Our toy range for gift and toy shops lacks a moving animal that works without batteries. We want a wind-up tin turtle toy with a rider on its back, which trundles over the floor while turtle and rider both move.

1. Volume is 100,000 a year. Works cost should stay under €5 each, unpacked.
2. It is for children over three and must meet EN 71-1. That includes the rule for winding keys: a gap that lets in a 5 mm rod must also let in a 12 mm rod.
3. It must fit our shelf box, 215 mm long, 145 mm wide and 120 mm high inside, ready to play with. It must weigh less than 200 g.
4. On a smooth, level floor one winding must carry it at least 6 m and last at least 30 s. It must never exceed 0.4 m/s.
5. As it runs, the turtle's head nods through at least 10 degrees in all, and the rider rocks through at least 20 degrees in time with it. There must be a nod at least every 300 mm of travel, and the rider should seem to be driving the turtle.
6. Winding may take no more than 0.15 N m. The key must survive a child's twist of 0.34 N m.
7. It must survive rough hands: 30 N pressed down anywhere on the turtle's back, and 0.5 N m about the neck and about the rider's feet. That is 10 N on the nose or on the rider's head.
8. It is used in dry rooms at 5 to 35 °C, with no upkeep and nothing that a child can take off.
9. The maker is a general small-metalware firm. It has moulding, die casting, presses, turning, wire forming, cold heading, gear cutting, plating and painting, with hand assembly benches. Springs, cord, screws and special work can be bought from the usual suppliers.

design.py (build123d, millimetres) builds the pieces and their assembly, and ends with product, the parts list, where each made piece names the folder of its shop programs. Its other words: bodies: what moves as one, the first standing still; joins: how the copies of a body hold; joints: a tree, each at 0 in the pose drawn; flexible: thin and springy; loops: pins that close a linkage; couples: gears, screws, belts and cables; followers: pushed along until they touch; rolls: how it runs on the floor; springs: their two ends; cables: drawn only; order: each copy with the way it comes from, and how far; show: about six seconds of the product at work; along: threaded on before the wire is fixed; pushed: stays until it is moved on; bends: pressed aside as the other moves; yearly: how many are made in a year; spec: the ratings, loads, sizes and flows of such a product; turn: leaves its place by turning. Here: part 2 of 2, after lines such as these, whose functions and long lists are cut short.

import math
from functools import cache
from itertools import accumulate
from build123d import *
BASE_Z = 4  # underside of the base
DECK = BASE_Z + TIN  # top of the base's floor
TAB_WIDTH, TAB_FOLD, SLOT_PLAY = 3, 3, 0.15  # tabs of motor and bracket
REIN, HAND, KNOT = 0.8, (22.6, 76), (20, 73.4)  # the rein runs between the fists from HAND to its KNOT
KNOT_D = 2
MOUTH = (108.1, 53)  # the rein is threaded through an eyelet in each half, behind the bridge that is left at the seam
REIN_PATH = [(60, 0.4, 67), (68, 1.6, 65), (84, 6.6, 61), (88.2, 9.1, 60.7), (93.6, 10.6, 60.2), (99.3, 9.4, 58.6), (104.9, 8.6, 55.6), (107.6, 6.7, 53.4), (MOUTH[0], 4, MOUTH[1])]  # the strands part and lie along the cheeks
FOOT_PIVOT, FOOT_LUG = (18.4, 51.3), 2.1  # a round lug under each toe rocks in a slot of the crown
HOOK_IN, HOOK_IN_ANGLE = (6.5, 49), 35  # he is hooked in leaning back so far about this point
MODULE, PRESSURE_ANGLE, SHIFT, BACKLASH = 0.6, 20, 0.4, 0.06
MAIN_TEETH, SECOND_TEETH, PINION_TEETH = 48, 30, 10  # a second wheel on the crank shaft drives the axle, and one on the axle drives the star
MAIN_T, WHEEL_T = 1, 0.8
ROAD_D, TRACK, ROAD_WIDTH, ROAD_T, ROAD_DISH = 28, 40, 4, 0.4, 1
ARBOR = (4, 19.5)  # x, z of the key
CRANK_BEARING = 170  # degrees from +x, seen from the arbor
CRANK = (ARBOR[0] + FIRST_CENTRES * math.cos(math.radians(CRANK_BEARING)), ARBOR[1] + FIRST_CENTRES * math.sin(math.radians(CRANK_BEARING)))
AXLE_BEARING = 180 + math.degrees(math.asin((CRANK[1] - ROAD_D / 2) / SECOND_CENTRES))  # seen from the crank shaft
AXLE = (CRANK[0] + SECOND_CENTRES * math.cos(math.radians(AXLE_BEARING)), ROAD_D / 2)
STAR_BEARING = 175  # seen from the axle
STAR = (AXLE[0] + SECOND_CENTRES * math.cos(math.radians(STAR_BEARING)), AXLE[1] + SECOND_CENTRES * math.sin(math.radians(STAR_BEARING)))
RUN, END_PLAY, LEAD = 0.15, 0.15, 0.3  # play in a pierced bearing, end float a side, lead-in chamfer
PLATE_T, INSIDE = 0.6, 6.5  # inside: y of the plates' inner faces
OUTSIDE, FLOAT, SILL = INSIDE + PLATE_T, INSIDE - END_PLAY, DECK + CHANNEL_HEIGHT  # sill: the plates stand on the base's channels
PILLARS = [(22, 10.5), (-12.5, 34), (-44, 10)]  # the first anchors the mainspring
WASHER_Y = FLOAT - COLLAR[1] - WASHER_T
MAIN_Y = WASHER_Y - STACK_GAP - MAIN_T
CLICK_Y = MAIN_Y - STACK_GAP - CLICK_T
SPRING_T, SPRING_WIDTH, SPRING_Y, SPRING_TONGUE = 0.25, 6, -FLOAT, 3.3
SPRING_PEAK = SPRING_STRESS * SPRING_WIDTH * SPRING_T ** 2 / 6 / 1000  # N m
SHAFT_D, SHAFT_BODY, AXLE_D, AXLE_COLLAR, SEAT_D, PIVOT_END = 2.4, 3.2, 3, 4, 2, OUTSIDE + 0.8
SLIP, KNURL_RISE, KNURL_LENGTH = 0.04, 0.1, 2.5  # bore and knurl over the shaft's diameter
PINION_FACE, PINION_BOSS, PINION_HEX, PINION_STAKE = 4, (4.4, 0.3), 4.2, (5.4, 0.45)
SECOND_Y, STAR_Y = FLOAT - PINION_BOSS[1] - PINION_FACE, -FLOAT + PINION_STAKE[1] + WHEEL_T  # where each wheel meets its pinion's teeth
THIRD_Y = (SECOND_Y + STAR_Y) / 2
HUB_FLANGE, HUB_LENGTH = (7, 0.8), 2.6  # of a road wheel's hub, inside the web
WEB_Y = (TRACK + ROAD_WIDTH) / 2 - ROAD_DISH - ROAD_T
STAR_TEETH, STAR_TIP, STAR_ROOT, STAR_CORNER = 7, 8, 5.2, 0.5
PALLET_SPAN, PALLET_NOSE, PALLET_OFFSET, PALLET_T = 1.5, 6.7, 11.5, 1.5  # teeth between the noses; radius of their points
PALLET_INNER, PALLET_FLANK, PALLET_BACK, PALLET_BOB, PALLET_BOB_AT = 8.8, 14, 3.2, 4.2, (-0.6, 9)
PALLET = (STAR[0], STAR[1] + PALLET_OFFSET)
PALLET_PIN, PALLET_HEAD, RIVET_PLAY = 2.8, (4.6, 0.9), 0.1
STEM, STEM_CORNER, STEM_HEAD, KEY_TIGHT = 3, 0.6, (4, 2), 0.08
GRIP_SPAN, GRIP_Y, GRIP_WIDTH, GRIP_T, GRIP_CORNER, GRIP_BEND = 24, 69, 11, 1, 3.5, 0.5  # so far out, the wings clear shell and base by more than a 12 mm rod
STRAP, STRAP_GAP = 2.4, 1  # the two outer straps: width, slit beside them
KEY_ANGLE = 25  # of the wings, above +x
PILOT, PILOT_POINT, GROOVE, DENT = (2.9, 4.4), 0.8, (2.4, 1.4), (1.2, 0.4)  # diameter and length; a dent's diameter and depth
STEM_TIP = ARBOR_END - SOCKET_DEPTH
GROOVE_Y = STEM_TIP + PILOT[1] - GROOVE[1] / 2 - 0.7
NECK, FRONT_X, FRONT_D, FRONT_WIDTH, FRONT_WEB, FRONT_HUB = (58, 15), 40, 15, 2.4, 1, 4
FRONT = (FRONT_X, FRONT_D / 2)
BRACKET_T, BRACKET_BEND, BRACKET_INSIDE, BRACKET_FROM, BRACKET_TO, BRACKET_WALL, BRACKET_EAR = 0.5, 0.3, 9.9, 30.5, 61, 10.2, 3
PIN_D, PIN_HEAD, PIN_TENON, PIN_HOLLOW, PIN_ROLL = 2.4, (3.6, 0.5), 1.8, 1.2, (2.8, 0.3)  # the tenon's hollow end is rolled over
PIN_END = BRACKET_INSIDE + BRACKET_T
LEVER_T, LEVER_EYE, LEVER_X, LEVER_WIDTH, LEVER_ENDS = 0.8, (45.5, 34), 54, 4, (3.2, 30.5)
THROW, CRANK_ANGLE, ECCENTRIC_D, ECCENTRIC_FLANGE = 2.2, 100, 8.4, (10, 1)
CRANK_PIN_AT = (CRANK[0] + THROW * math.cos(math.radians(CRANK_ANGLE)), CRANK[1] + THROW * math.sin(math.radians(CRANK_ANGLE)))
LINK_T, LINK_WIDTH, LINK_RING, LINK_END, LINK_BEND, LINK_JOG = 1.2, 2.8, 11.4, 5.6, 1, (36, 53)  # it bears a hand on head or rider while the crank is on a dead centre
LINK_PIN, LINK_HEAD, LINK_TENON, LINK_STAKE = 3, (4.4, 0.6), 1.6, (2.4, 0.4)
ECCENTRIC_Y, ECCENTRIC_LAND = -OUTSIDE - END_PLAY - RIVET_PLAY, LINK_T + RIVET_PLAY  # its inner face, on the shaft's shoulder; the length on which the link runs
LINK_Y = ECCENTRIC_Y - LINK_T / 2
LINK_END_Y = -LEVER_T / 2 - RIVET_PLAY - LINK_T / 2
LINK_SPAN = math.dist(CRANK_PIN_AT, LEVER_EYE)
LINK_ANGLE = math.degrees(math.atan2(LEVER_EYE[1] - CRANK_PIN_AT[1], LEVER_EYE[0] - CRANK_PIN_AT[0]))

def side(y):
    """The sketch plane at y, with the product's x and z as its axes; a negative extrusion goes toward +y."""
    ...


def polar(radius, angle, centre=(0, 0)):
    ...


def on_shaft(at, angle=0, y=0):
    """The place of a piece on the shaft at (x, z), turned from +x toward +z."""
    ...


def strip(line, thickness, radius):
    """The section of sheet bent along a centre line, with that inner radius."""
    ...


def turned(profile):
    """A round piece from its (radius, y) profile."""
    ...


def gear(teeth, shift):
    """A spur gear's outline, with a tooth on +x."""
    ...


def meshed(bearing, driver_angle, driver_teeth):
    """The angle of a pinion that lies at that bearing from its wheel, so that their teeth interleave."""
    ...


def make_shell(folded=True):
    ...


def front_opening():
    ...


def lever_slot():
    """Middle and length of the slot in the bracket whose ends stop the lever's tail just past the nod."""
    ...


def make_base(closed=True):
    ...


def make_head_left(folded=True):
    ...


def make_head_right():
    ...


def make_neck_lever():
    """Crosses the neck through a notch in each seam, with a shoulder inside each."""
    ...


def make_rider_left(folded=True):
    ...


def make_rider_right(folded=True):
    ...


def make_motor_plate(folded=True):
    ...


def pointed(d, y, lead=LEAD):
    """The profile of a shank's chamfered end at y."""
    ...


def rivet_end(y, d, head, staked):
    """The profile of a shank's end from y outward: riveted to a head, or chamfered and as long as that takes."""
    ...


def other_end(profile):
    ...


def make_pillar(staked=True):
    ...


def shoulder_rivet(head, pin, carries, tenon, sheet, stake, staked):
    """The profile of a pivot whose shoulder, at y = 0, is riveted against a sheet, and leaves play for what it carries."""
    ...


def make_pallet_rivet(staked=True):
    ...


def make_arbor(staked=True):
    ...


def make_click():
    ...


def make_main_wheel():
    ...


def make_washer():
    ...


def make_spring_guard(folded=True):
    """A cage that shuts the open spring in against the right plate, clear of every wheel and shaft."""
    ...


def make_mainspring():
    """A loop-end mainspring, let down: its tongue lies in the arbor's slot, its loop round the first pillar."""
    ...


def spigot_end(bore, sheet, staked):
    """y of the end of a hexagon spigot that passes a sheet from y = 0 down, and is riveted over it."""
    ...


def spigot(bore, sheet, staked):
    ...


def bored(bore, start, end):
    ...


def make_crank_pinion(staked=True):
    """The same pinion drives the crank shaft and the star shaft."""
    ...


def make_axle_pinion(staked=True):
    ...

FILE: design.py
def spigot_hole():
    with BuildSketch() as hexagon:
        RegularPolygon(PINION_HEX / 2 + 0.03, 6, major_radius=False, rotation=30)
    return hexagon.sketch


def make_second_wheel():
    with BuildPart() as wheel:
        with BuildSketch(side(0)):
            add(gear(SECOND_TEETH, -SHIFT))
            add(spigot_hole(), mode=Mode.SUBTRACT)
        extrude(amount=WHEEL_T)
    return wheel.part


def star_outline():
    with BuildSketch() as outline:
        Polygon(*(polar((STAR_TIP, STAR_ROOT)[k % 2], 180 * k / STAR_TEETH) for k in range(2 * STAR_TEETH)), align=None)
        fillet(outline.vertices(), STAR_CORNER)
    return outline.sketch


def make_star_wheel():
    with BuildPart() as wheel:
        with BuildSketch(side(0)):
            add(star_outline())
            add(spigot_hole(), mode=Mode.SUBTRACT)
        extrude(amount=WHEEL_T)
    return wheel.part


def pallet_outline():
    """An anchor whose two noses the star wheel throws in turn, with a bob on each side; it balances on its pivot."""
    nose, star = 180 - 180 * PALLET_SPAN / STAR_TEETH, (PALLET_OFFSET, 0)
    upper = [polar(PALLET_INNER, nose + PALLET_FLANK, star), polar(PALLET_NOSE, nose, star), polar(PALLET_INNER, nose - PALLET_FLANK, star), PALLET_BOB_AT, (-PALLET_BACK, PALLET_BOB_AT[1])]
    with BuildSketch() as outline:
        Polygon(*upper, *((x, -z) for x, z in reversed(upper)), align=None)
        with Locations(PALLET_BOB_AT, (PALLET_BOB_AT[0], -PALLET_BOB_AT[1])):
            Circle(PALLET_BOB)
        fillet(outline.vertices().filter_by(lambda v: abs(v.Y) < PALLET_BOB_AT[1] - 0.1), STAR_CORNER)
    return outline.sketch


def make_pallet():
    with BuildPart() as pallet:
        with BuildSketch(side(0)):
            add(pallet_outline())
            Circle((PALLET_PIN + RUN) / 2, mode=Mode.SUBTRACT)
        extrude(amount=-PALLET_T)
    return pallet.part


def knurl(d, y, length=KNURL_LENGTH):
    """The profile of a raised knurl that starts at a shoulder at y, and runs out toward the shaft's end; its teeth are drawn plain"""
    return [((d + KNURL_RISE) / 2, y), ((d + KNURL_RISE) / 2, y + length), (d / 2, y + length + LEAD)]


def pinion_stop(seat):
    """y of the shoulder on which a pinion's riveted end stops."""
    return seat - WHEEL_T - PINION_STAKE[1]


def star_shaft_profile():
    stop = pinion_stop(SECOND_Y)
    return [*other_end(pointed(SHAFT_D, PIVOT_END)), (SHAFT_D / 2, -FLOAT), (SHAFT_BODY / 2, -FLOAT), (SHAFT_BODY / 2, stop), *knurl(SHAFT_D, stop), *pointed(SHAFT_D, PIVOT_END)]


def make_star_shaft():
    return turned(star_shaft_profile())


def eccentric_length():
    return ECCENTRIC_LAND + ECCENTRIC_FLANGE[1]


def crank_shaft_profile():
    """The star shaft's, with a knurled seat for the eccentric outside the right plate."""
    seat = [(SHAFT_D / 2, -ECCENTRIC_Y), *knurl(SEAT_D, -ECCENTRIC_Y, eccentric_length() - LEAD), *pointed(SEAT_D, eccentric_length() - ECCENTRIC_Y + 2 * LEAD)]
    return other_end(seat) + star_shaft_profile()[3:]


def make_crank_shaft():
    return turned(crank_shaft_profile())


def eccentric_profile():
    """From the inner face outward: the land on which the link runs, and the flange that keeps it there."""
    land = [(0, 0), (ECCENTRIC_D / 2 - 0.15, 0), (ECCENTRIC_D / 2, 0.15), (ECCENTRIC_D / 2, ECCENTRIC_LAND), (ECCENTRIC_FLANGE[0] / 2, ECCENTRIC_LAND)]
    return other_end(land + pointed(ECCENTRIC_FLANGE[0], eccentric_length()))


def make_eccentric():
    with BuildPart() as eccentric:
        add(turned(eccentric_profile()))
        with BuildSketch(side(0)), Locations((-THROW, 0)):
            Circle(SEAT_D / 2)
        extrude(amount=eccentric_length(), mode=Mode.SUBTRACT)
    return eccentric.part


def hub_stop():
    return WEB_Y - HUB_LENGTH


def axle_profile():
    """A collar for the pinion in the middle, and at each end a shoulder and a knurled seat for a wheel's hub."""
    stop = pinion_stop(THIRD_Y)
    end = [*pointed(AXLE_D, hub_stop(), 0.1)[:-1], *knurl(SHAFT_D, hub_stop()), *pointed(SHAFT_D, WEB_Y + ROAD_T + PINION_STAKE[1] + LEAD)]
    return [*other_end(end), (AXLE_D / 2, -FLOAT), (AXLE_COLLAR / 2, -FLOAT), (AXLE_COLLAR / 2, stop), *knurl(AXLE_D, stop), *end]


def make_axle():
    return turned(axle_profile())


def hub_profile():
    """Flange and barrel of a road wheel's hub, from the web at y = 0 inward."""
    return [(HUB_FLANGE[0] / 2, 0), (HUB_FLANGE[0] / 2, HUB_FLANGE[1]), (PINION_BOSS[0] / 2, HUB_FLANGE[1]), (PINION_BOSS[0] / 2, HUB_LENGTH)]


def make_wheel_hub(staked=True):
    bore = SHAFT_D + SLIP
    with BuildPart() as hub:
        add(turned([(0, 0), *hub_profile(), (0, HUB_LENGTH)]))
        add(spigot(bore, ROAD_T, staked))
        add(bored(bore, spigot_end(bore, ROAD_T, staked), HUB_LENGTH), mode=Mode.SUBTRACT)
    return hub.part


def road_wheel_line(rim=ROAD_WIDTH):
    """The centre line (radius, y) of a road wheel's cup, from the hub's flange."""
    web, r = ROAD_DISH + ROAD_T / 2, (ROAD_D - ROAD_T) / 2
    return [(0, ROAD_T / 2), (r / 3, ROAD_T / 2), (r / 2, web), (r, web), (r, web + ROAD_T / 2 - rim)]


def make_drive_wheel():
    with BuildPart() as wheel:
        with BuildSketch():
            add(strip(road_wheel_line(), ROAD_T, 3 * ROAD_T))
        revolve(axis=Axis.Y)
        with BuildSketch(side(0)):
            add(spigot_hole())
        extrude(amount=-ROAD_T, mode=Mode.SUBTRACT)
    return wheel.part


# ---- Key

def stem_end(staked):
    return GRIP_Y + GRIP_WIDTH + (0 if staked else 0.9 * STEM_HEAD[1] * math.pi * STEM_HEAD[0] ** 2 / 4 / STEM ** 2)


def pilot_profile(grooved=True):
    r, before, after = PILOT[0] / 2, GROOVE_Y - GROOVE[1] / 2, GROOVE_Y + GROOVE[1] / 2
    groove = [(r, before), (GROOVE[0] / 2, before), (GROOVE[0] / 2, after), (r, after)] if grooved else []
    return [(0, STEM_TIP), (r - PILOT_POINT, STEM_TIP), (r, STEM_TIP + PILOT_POINT), *groove, (r, STEM_TIP + PILOT[1])]


def make_key_stem(staked=True):
    square = STEM_TIP + PILOT[1]
    with BuildPart() as stem:
        add(turned([*pilot_profile(), (0, square)]))
        with BuildSketch(side(square)):
            RectangleRounded(STEM, STEM, STEM_CORNER)
        extrude(amount=square - stem_end(staked))
        if staked:  # the end is swaged to a round knob over the grip
            with BuildSketch(side(stem_end(staked))):
                Circle(STEM_HEAD[0] / 2)
            extrude(amount=-STEM_HEAD[1])
            fillet(stem.faces().sort_by(Axis.Y)[-1].edges(), 0.6 * STEM_HEAD[1])
    return stem.part


def grip_line(way):
    """The centre line (x, z) through both wings and a strap, over (1) or under (-1) the stem."""
    v = (STEM - KEY_TIGHT + GRIP_T) / math.sqrt(2)
    return [(-GRIP_SPAN / 2, 0), (-v, 0), (0, way * v), (v, 0), (GRIP_SPAN / 2, 0)]


def make_key_grip():
    """Two wings joined by three straps, which close round the stem by turns."""
    with BuildPart() as grip:
        with BuildSketch(side(0)):
            add(strip(grip_line(-1), GRIP_T, GRIP_BEND))
        extrude(amount=GRIP_WIDTH / 2, both=True)
        for way in (1, -1):
            with Locations((0, way * (GRIP_WIDTH - STRAP - STRAP_GAP) / 2, 0)):
                Box(2 * grip_line(1)[3][0] + 2, STRAP + STRAP_GAP, 10, mode=Mode.SUBTRACT)
            with BuildSketch(side(way * (GRIP_WIDTH - STRAP) / 2)):
                add(strip(grip_line(1), GRIP_T, GRIP_BEND))
            extrude(amount=STRAP / 2, both=True)
        fillet(grip.edges().filter_by(Axis.Z).filter_by(lambda e: abs(e.center().X) > GRIP_SPAN / 2 - 0.1), GRIP_CORNER)
    return grip.part


# ---- Bracket, front wheel and link

def bracket_wall():
    """Corners (x, z) of a side wall of the bracket."""
    return [(BRACKET_FROM, DECK), (BRACKET_TO, DECK), (BRACKET_TO, NECK[1] + BRACKET_EAR), (NECK[0] - BRACKET_EAR, NECK[1] + BRACKET_EAR), (NECK[0] - 3 * BRACKET_EAR, BRACKET_WALL), (BRACKET_FROM, BRACKET_WALL)]


def bracket_tab_line(end, way, folded):
    """The centre line (x, z) of the tab at one end of the bracket."""
    x, top, under = end + way, DECK + BRACKET_T / 2, BASE_Z - BRACKET_T / 2
    return [(end, top), (x, top), *([(x, under), (x - way * TAB_FOLD, under)] if folded else [(x, under - TAB_FOLD + 0.25)])]


def pin_hole(way):
    """The left wall (1) takes a pin's tenon, and the right wall (-1) its shank."""
    return (PIN_TENON if way > 0 else PIN_D) + 0.1


def make_bracket(folded=True):
    y, z = BRACKET_INSIDE + BRACKET_T / 2, DECK + BRACKET_T / 2
    with BuildPart() as bracket:
        with BuildSketch(side(2 * y)) as wall:
            Polygon(*bracket_wall(), align=None)
            fillet(wall.vertices().filter_by(lambda v: v.Y > DECK + 1), 2)
            with Locations(NECK, FRONT):
                Circle(pin_hole(1) / 2, mode=Mode.SUBTRACT)
        extrude(amount=4 * y)
        with BuildSketch(side(0)), Locations(NECK, FRONT):
            Circle(pin_hole(-1) / 2)
        extrude(amount=2 * y, mode=Mode.SUBTRACT)
        with BuildSketch(Plane.YZ.offset(BRACKET_FROM - 1)):
            add(strip([(-y, 2 * NECK[1]), (-y, z), (y, z), (y, 2 * NECK[1])], BRACKET_T, BRACKET_BEND))
        extrude(amount=BRACKET_TO - BRACKET_FROM + 2, mode=Mode.INTERSECT)
        with BuildSketch(Plane.XY.offset(DECK)):
            with Locations((FRONT_X, 0)):
                RectangleRounded(*front_opening(), 1)
            with Locations((lever_slot()[0], 0)):
                RectangleRounded(lever_slot()[1], LEVER_T + 1.5, 0.3)
        extrude(amount=BRACKET_T, mode=Mode.SUBTRACT)
        with BuildSketch(side(0)):
            add(strip(bracket_tab_line(BRACKET_FROM, -1, folded), BRACKET_T, 0.13 if folded else BRACKET_BEND))
            add(strip(bracket_tab_line(BRACKET_TO, 1, folded), BRACKET_T, 0.13 if folded else BRACKET_BEND))
        extrude(amount=TAB_WIDTH / 2, both=True)
    return bracket.part


def pin_profile(staked=True):
    """A shoulder rivet with a hollow end, which is rolled over with a third of the force that the shank bears."""
    shank = [*other_end(rivet_end(PIN_END + 0.05, PIN_D, PIN_HEAD, True)), *pointed(PIN_D, BRACKET_INSIDE, 0.1)[:-1], (PIN_TENON / 2, BRACKET_INSIDE)]
    if staked:
        end = PIN_END + PIN_ROLL[1]
        rim = [(PIN_TENON / 2, PIN_END), (PIN_ROLL[0] / 2, PIN_END), (PIN_ROLL[0] / 2, end)]
    else:
        end = PIN_END + PIN_ROLL[1] * (PIN_ROLL[0] ** 2 - PIN_HOLLOW ** 2) / (PIN_TENON ** 2 - PIN_HOLLOW ** 2)
        rim = pointed(PIN_TENON, end, 0.15)[:-1]
    return [*shank, *rim, (PIN_HOLLOW / 2, end), (PIN_HOLLOW / 2, PIN_END - 0.2), (0, PIN_END - 0.2)]


def make_pin(staked=True):
    return turned(pin_profile(staked))


def front_wheel_profile():
    """Rim, web, and a hub that reaches from wall to wall of the bracket."""
    r, w, hub = FRONT_D / 2, FRONT_WIDTH / 2, FRONT_HUB / 2
    half = [(r, w - 0.4), (r - 0.4, w), (r - 1, w), (r - 1.7, FRONT_WEB / 2), (hub + 0.5, FRONT_WEB / 2), (hub, FRONT_WEB), (hub, BRACKET_INSIDE - END_PLAY), (0, BRACKET_INSIDE - END_PLAY)]
    return other_end(half) + half


def make_front_wheel():
    with BuildPart() as wheel:
        add(turned(front_wheel_profile()))
        Cylinder((PIN_D + RUN) / 2, 2 * PIN_END, rotation=(90, 0, 0), mode=Mode.SUBTRACT)
    return wheel.part


def link_line():
    """The centre line (x, y) of the link: along the right plate, then in to the lever."""
    return [(-LINK_RING / 2, LINK_Y), (LINK_JOG[0], LINK_Y), (LINK_JOG[1], LINK_END_Y), (LINK_SPAN + LINK_END / 2, LINK_END_Y)]


def link_outline(span):
    """A ring round the eccentric and, so far from it, an eye for the rivet."""
    with BuildSketch() as outline:
        Rectangle(span, LINK_WIDTH, align=(Align.MIN, Align.CENTER))
        Circle(LINK_RING / 2)
        with Locations((span, 0)):
            Circle(LINK_END / 2)
        fillet(outline.vertices().filter_by(lambda v: abs(v.Y) > 0.1), 1)
        Circle((ECCENTRIC_D + RUN) / 2, mode=Mode.SUBTRACT)
        with Locations((span, 0)):
            Circle((LINK_PIN + RUN) / 2, mode=Mode.SUBTRACT)
    return outline.sketch


def make_link():
    with BuildPart() as link:
        with BuildSketch():
            add(strip(link_line(), LINK_T, LINK_BEND))
        extrude(amount=LINK_RING, both=True)
        with BuildSketch(side(0)):
            add(link_outline(LINK_SPAN))
        extrude(amount=2 * OUTSIDE, mode=Mode.INTERSECT)
    return link.part


def link_rivet_profile(staked=True):
    return shoulder_rivet(LINK_HEAD, LINK_PIN, LINK_T, LINK_TENON, LEVER_T, LINK_STAKE, staked)


def make_link_rivet(staked=True):
    return turned(link_rivet_profile(staked))


# ---- Motion

ARBOR_ANGLE = KEY_ANGLE - 45  # the wings lie on the stem's diagonal
CRANK_PINION_ANGLE = meshed(CRANK_BEARING, ARBOR_ANGLE, MAIN_TEETH)
AXLE_PINION_ANGLE = meshed(AXLE_BEARING, CRANK_PINION_ANGLE, SECOND_TEETH)
STAR_ANGLE = meshed(STAR_BEARING, AXLE_PINION_ANGLE, SECOND_TEETH) - 3 * 360 / PINION_TEETH  # the pallet is at mid-swing
PALLET_SWING = 12  # each way, until a nose meets the star's root


def nod(reach):
    """The neck's angle, nose down, when the lever's eye is that far from the crank shaft."""
    arm, gap = math.dist(NECK, LEVER_EYE), math.dist(NECK, CRANK)
    opening = lambda d: math.degrees(math.acos((arm * arm + gap * gap - d * d) / (2 * arm * gap)))
    return opening(reach) - opening(math.dist(CRANK, LEVER_EYE))


NOD_RANGE = [math.floor(10 * nod(LINK_SPAN - THROW)) / 10, math.ceil(10 * nod(LINK_SPAN + THROW)) / 10]
REIN_WAY = Vector(MOUTH[0] - HAND[0], MOUTH[1] - HAND[1]).normalized()
ROCK_RATIO = (REIN_WAY.X * (MOUTH[1] - NECK[1]) - REIN_WAY.Y * (MOUTH[0] - NECK[0])) / (REIN_WAY.X * (HAND[1] - FOOT_PIVOT[1]) - REIN_WAY.Y * (HAND[0] - FOOT_PIVOT[0]))

if __name__ == "__main__":
    plate, pillar, pin = make_motor_plate(), make_pillar(), make_pin()
    small_pinion, second_wheel, road_wheel, hub = make_crank_pinion(), make_second_wheel(), make_drive_wheel(), make_wheel_hub()
    axle = on_shaft(AXLE, AXLE_PINION_ANGLE)
    flip = Rot(180, 0, 0)
    assembly = Compound(children=[
        Location() * make_base(),  # Base-1
        Location() * make_shell(),  # Shell-1
        Location() * make_head_left(),  # Head left-1
        Location() * make_head_right(),  # Head right-1
        Location() * make_neck_lever(),  # Neck lever-1
        Location() * make_rider_left(),  # Rider left-1
        Location() * make_rider_right(),  # Rider right-1
        *[Pos(0, way * (INSIDE + PLATE_T / 2), 0) * plate for way in (1, -1)],  # Motor plate
        *[on_shaft(at) * pillar for at in PILLARS],  # Pillar
        on_shaft(ARBOR, ARBOR_ANGLE) * make_arbor(),  # Arbor-1
        on_shaft(ARBOR, ARBOR_ANGLE, CLICK_Y) * make_click(),  # Click-1
        on_shaft(ARBOR, ARBOR_ANGLE, MAIN_Y) * make_main_wheel(),  # Main wheel-1
        on_shaft(ARBOR, 0, WASHER_Y) * make_washer(),  # Washer-1
        on_shaft(ARBOR, 0, SPRING_Y) * make_mainspring(),  # Mainspring-1
        on_shaft(ARBOR) * make_spring_guard(),  # Spring guard-1
        on_shaft(ARBOR, ARBOR_ANGLE) * make_key_stem(),  # Key stem-1
        on_shaft(ARBOR, KEY_ANGLE, GRIP_Y + GRIP_WIDTH / 2) * make_key_grip(),  # Key grip-1
        on_shaft(CRANK) * make_crank_shaft(),  # Crank shaft-1
        on_shaft(CRANK, CRANK_PINION_ANGLE, SECOND_Y) * small_pinion,  # Crank pinion-1
        on_shaft(CRANK, CRANK_PINION_ANGLE, SECOND_Y) * second_wheel,  # Second wheel-1
        on_shaft(CRANK_PIN_AT, CRANK_ANGLE, ECCENTRIC_Y) * make_eccentric(),  # Eccentric-1
        axle * make_axle(),  # Axle-1
        axle * Pos(0, THIRD_Y, 0) * make_axle_pinion(),  # Axle pinion-1
        axle * Pos(0, THIRD_Y, 0) * second_wheel,  # Second wheel-2
        *[axle * turn * Pos(0, WEB_Y, 0) * flip * hub for turn in (Location(), flip)],  # Wheel hub
        *[axle * turn * Pos(0, WEB_Y, 0) * road_wheel for turn in (Location(), flip)],  # Drive wheel
        on_shaft(STAR) * flip * make_star_shaft(),  # Star shaft-1
        on_shaft(STAR, STAR_ANGLE, STAR_Y) * small_pinion,  # Crank pinion-2
        on_shaft(STAR, STAR_ANGLE, STAR_Y) * make_star_wheel(),  # Star wheel-1
        on_shaft(PALLET, -90, -INSIDE + RIVET_PLAY) * make_pallet(),  # Pallet-1
        on_shaft(PALLET, 0, -INSIDE) * flip * make_pallet_rivet(),  # Pallet rivet-1
        Location() * make_bracket(),  # Bracket-1
        *[on_shaft(at) * pin for at in (NECK, FRONT)],  # Pin
        on_shaft(FRONT) * make_front_wheel(),  # Front wheel-1
        on_shaft(CRANK_PIN_AT, LINK_ANGLE) * make_link(),  # Link-1
        on_shaft(LEVER_EYE, 0, -LEVER_T / 2) * make_link_rivet(),  # Link rivet-1
    ])

TURN_TO_CRANK, SECOND_STEP = -MAIN_TEETH / PINION_TEETH, -SECOND_TEETH / PINION_TEETH
Y, RIGHT, UP = [0, 1, 0], [0, -1, 0], [0, 0, 1]
at = lambda point, y=0: [point[0], y, point[1]]
made = lambda folder, material, finish: {"folder": folder, "material": material, "finish": finish}
put = lambda copy, way, travel: {"put": [copy], "from": way, "travel": travel}
closed = lambda folder, material, finish: {**made(folder, material, finish), "set": True}
SHEET, WIRE, BRASS = "steel DC01", "cold-heading steel C10C", "brass C260"
PALE, BROWN, TWINE = "#5c9c62 paint", "#7d5128 paint", "#b9825a cotton"


def rein():
    """One loop of twine: from the fists along the left cheek, through both eyelets of the snout and back along the right cheek."""
    strand = lambda way: [*(("rider", (x, 0, z + way * REIN / 2)) for x, z in (KNOT, HAND)), *(("head", (x, way * y, z)) for x, y, z in REIN_PATH)]
    bodies, points = zip(*strand(1), ("head", at(MOUTH)), *reversed(strand(-1)))
    legs = [(Vector(b) - Vector(a)) for a, b in zip(points, points[1:])]
    ways = [legs[0], *(a * a.length + b * b.length for a, b in zip(legs, legs[1:])), legs[-1]]
    return [[body, list(point), list(way.normalized())] for body, point, way in zip(bodies, points, ways)]


def knot():
    """The rein's two ends, knotted behind the fists."""
    way = (Vector(at(KNOT)) - Vector(at(HAND))).normalized()
    return [["rider", list(Vector(at(KNOT)) + way * s * KNOT_D), list(way)] for s in (0.2, 1.2)]


product = {
    "name": "Clockwork tin turtle with rider (J. Chein No. 145)",
    "yearly": 100000,
    "pieces": {
        "Shell": closed("shell", SHEET, "#55801a paint"),
        "Base": closed("base", SHEET, "#7fb48a paint"),
        "Head left": closed("head_left", SHEET, PALE),
        "Head right": made("head_right", SHEET, PALE),
        "Rider left": closed("rider_left", SHEET, BROWN),
        "Rider right": closed("rider_right", SHEET, BROWN),
        "Neck lever": made("neck_lever", SHEET, "tin"),
        "Bracket": closed("bracket", SHEET, "tin"),
        "Pin": closed("pin", WIRE, "zinc steel"),
        "Front wheel": made("front_wheel", WIRE, "blackened steel"),
        "Link": made("link", "hard-rolled steel DC01", "tin"),  # yields at 500 N/mm2 or more
        "Link rivet": closed("link_rivet", WIRE, "zinc steel"),
        "Motor plate": closed("motor_plate", SHEET, "tin"),
        "Pillar": closed("pillar", WIRE, "zinc steel"),
        "Arbor": closed("arbor", WIRE, "blackened steel"),
        "Click": {**made("click", "spring steel", "blackened steel"), "flexible": True},
        "Main wheel": made("main_wheel", SHEET, "blackened steel"),
        "Washer": made("washer", SHEET, "blackened steel"),
        "Mainspring": {"bought": "loop-end clockwork mainspring 6 x 0.25 x 640", "material": "spring steel", "finish": "blackened steel", "grams": 7.5, "flexible": True},
        "Spring guard": closed("spring_guard", SHEET, "tin"),
        "Key stem": closed("key_stem", WIRE, "blackened steel"),
        "Key grip": made("key_grip", SHEET, "blackened steel"),
        "Crank shaft": made("crank_shaft", WIRE, "zinc steel"),
        "Eccentric": made("eccentric", BRASS, "brass"),
        "Crank pinion": closed("crank_pinion", BRASS, "brass"),
        "Second wheel": made("second_wheel", BRASS, "brass"),
        "Axle": made("axle", WIRE, "zinc steel"),
        "Axle pinion": closed("axle_pinion", BRASS, "brass"),
        "Star shaft": made("star_shaft", WIRE, "zinc steel"),
        "Star wheel": made("star_wheel", SHEET, "blackened steel"),
        "Wheel hub": closed("wheel_hub", BRASS, "brass"),
        "Drive wheel": made("drive_wheel", SHEET, "tin"),
        "Pallet": made("pallet", SHEET, "blackened steel"),
        "Pallet rivet": closed("pallet_rivet", WIRE, "zinc steel"),
    },
    "bodies": {
        "frame": ["Base-1"],
        "main wheel": ["Main wheel-1"],
        "arbor": ["Arbor-1", "Click-1", "Washer-1", "Key stem-1", "Key grip-1"],  # the washer is loose against the collar
        "crank": ["Crank shaft-1", "Crank pinion-1", "Second wheel-1", "Eccentric-1"],
        "axle": ["Axle-1", "Axle pinion-1", "Second wheel-2", "Wheel hub-1", "Wheel hub-2", "Drive wheel-1", "Drive wheel-2"],
        "star": ["Star shaft-1", "Crank pinion-2", "Star wheel-1"],
        "pallet": ["Pallet-1"],
        "front wheel": ["Front wheel-1"],
        "head": ["Head left-1", "Head right-1", "Neck lever-1", "Link rivet-1"],
        "link": ["Link-1"],
        "rider": ["Rider left-1", "Rider right-1"],
    },
    "joins": [
        *[[f"Pillar-{k}", f"Motor plate-{n}", "stake"] for k in (1, 2, 3) for n in (1, 2)],
        ["Pallet rivet-1", "Motor plate-2", "stake"], ["Link rivet-1", "Neck lever-1", "stake"], ["Pin-1", "Bracket-1", "stake"], ["Pin-2", "Bracket-1", "stake"],
        ["Motor plate-1", "Base-1", "stake"], ["Motor plate-2", "Base-1", "stake"], ["Bracket-1", "Base-1", "stake"], ["Shell-1", "Base-1", "stake"],
        ["Spring guard-1", "Motor plate-2", "stake"], ["Head left-1", "Head right-1", "stake"], ["Rider left-1", "Rider right-1", "stake"],
        ["Arbor-1", "Key stem-1", "stake"], ["Key stem-1", "Key grip-1", "press"], ["Key stem-1", "Key grip-1", "stake"], ["Arbor-1", "Click-1", "stake"],
        ["Crank shaft-1", "Crank pinion-1", "press"], ["Crank pinion-1", "Second wheel-1", "stake"], ["Crank shaft-1", "Eccentric-1", "press"],
        ["Axle-1", "Axle pinion-1", "press"], ["Axle pinion-1", "Second wheel-2", "stake"],
        ["Star shaft-1", "Crank pinion-2", "press"], ["Crank pinion-2", "Star wheel-1", "stake"],
        *[join for k in (1, 2) for join in (["Axle-1", f"Wheel hub-{k}", "press"], [f"Wheel hub-{k}", f"Drive wheel-{k}", "stake"])],
    ],
    "joints": [
        {"name": "run", "type": "hinge", "on": "frame", "moves": "main wheel", "at": at(ARBOR, MAIN_Y), "axis": Y},
        {"name": "wind", "type": "hinge", "on": "main wheel", "moves": "arbor", "at": at(ARBOR, MAIN_Y), "axis": Y},
        {"name": "crank", "type": "hinge", "on": "frame", "moves": "crank", "at": at(CRANK), "axis": Y},
        {"name": "axle", "type": "hinge", "on": "frame", "moves": "axle", "at": at(AXLE), "axis": Y},
        {"name": "star", "type": "hinge", "on": "frame", "moves": "star", "at": at(STAR), "axis": Y},
        {"name": "flutter", "type": "hinge", "on": "frame", "moves": "pallet", "at": at(PALLET, 1 - INSIDE), "axis": Y, "range": [-PALLET_SWING, PALLET_SWING]},
        {"name": "front wheel", "type": "hinge", "on": "frame", "moves": "front wheel", "at": at(FRONT), "axis": Y},
        {"name": "neck", "type": "hinge", "on": "frame", "moves": "head", "at": at(NECK), "axis": Y, "range": NOD_RANGE},
        {"name": "crank pin", "type": "hinge", "on": "crank", "moves": "link", "at": at(CRANK_PIN_AT, LINK_Y), "axis": Y},
        {"name": "rock", "type": "hinge", "on": "frame", "moves": "rider", "at": at(FOOT_PIVOT), "axis": Y, "range": [a * ROCK_RATIO for a in NOD_RANGE]},
    ],
    "loops": [{"between": ["link", "head"], "at": at(LEVER_EYE, LINK_END_Y), "axis": Y}],

    "couples": [
        {"follows": "crank", "drive": "run", "ratio": TURN_TO_CRANK, "between": ["Crank pinion-1", "Main wheel-1"]},
        {"follows": "axle", "drive": "crank", "ratio": SECOND_STEP, "between": ["Axle pinion-1", "Second wheel-1"]},
        {"follows": "star", "drive": "axle", "ratio": SECOND_STEP, "between": ["Crank pinion-2", "Second wheel-2"]},
        {"follows": "rock", "drive": "neck", "ratio": ROCK_RATIO, "cable": True},  # the rein pulls and the rider's weight takes him back; one ratio, true to half a degree
    ],
    "followers": [{"joint": "flutter", "between": ["Pallet-1", "Star wheel-1"], "pushed": True}],  # at speed it also flies on by its inertia, which sets the pace
    "bends": [["Click-1", "Main wheel-1"]],
    "springs": [{"copy": "Mainspring-1", "from": ["arbor", at(ARBOR)], "to": ["frame", at(PILLARS[0])]}],
    "rolls": {"along": [1, 0, 0], "wheels": [["axle", "Drive wheel-1"], ["axle", "Drive wheel-2"], ["front wheel", "Front wheel-1"]], "driven_by": "axle"},
    "cables": [{"d": REIN, "finish": TWINE, "through": rein()}, {"d": KNOT_D, "finish": TWINE, "through": knot()}],
    "order": [
        # Each wheel is riveted on its pinion, and the pinion pressed on its shaft, on the bench
        {"group": "crank gear", "steps": [{"put": ["Crank pinion-1"]}, put("Second wheel-1", RIGHT, 5), put("Crank shaft-1", RIGHT, 12)]},
        {"group": "axle gear", "steps": [{"put": ["Axle pinion-1"]}, put("Second wheel-2", RIGHT, 5), put("Axle-1", RIGHT, 30)]},
        {"group": "star gear", "steps": [{"put": ["Crank pinion-2"]}, put("Star wheel-1", RIGHT, 5), put("Star shaft-1", Y, 12)]},
        {"group": "barrel", "steps": [{"put": ["Arbor-1"]}, put("Washer-1", RIGHT, 16), put("Main wheel-1", RIGHT, 16), put("Click-1", RIGHT, 16)]},
        {"group": "crank end", "steps": [{"put": ["Eccentric-1"]}, put("Link-1", Y, 5)]},
        *[{"group": f"road wheel {k}", "steps": [{"put": [f"Wheel hub-{k}"]}, put(f"Drive wheel-{k}", way, 8)]} for k, way in ((1, Y), (2, RIGHT))],
        # The right plate lies flat; each shaft stands in its hole before the next one comes, and the left plate goes on over their pointed ends
        {"group": "motor", "steps": [
            {"put": ["Motor plate-2"]},
            put("Pallet-1", Y, 10),
            put("Pallet rivet-1", Y, 10),
            {"put": ["Pillar-1", "Pillar-2", "Pillar-3"], "from": Y, "travel": 10},
            put("Mainspring-1", Y, 16),
            put("Spring guard-1", Y, 20),
            put("@star gear", Y, 20),
            put("@axle gear", Y, 32),
            put("@crank gear", Y, 35),
            put("@barrel", Y, 30),
            put("Motor plate-1", Y, 18),
            put("@crank end", RIGHT, 25),
            put("@road wheel 1", Y, 10),
            put("@road wheel 2", RIGHT, 10)]},
        {"group": "head", "steps": [{"put": ["Head right-1"]}, put("Neck lever-1", Y, 10), put("Head left-1", Y, 15)]},
        {"group": "front", "steps": [{"put": ["Bracket-1"]}, put("Front wheel-1", UP, 20), put("Pin-2", RIGHT, 25), put("@head", UP, 20), put("Pin-1", RIGHT, 25)]},
        {"group": "rider", "steps": [{"put": ["Rider left-1"]}, put("Rider right-1", RIGHT, 10)]},
        {"group": "top", "steps": [{"put": ["Shell-1"]}, {**put("@rider", [1, 0, 1], 12), "turn": {"at": at(HOOK_IN), "axis": Y, "angle": -HOOK_IN_ANGLE}}]},
        {"group": "key", "steps": [{"put": ["Key grip-1"]}, put("Key stem-1", RIGHT, 18)]},
        {"put": ["Base-1"]},
        put("@front", UP, 15),
        put("@motor", UP, 40),
        put("Link rivet-1", RIGHT, 12),
        put("@top", UP, 75),
        put("@key", Y, 60),
    ],
    "show": [{"move": {"wind": -360}, "seconds": 1.5}, {"move": {"run": 360}, "seconds": 5, "steady": True}],
    "spec": {
        "size": [203, None, 102],
        "grams": 150,
        # "rated" is the spring's mean torque; it falls from twice that to nothing
        "work": [{"drive": "run", "by": "spring", "out": "axle", "travel": 360 * TURN_TO_CRANK * SECOND_STEP, "rated": 1000 * SPRING_PEAK / 2}],
        "loads": [  # a child's twist on the key as in EN 71-1; the pushes on shell, snout and rider are estimates
            {"joint": "wind", "newton_metres": 0.34},
            {"on": "Shell-1", "newtons": 30, "way": [0, 0, -1]},
            {"joint": "rock", "newton_metres": 0.5},
            {"joint": "neck", "newton_metres": 0.5},
        ],
    },
}
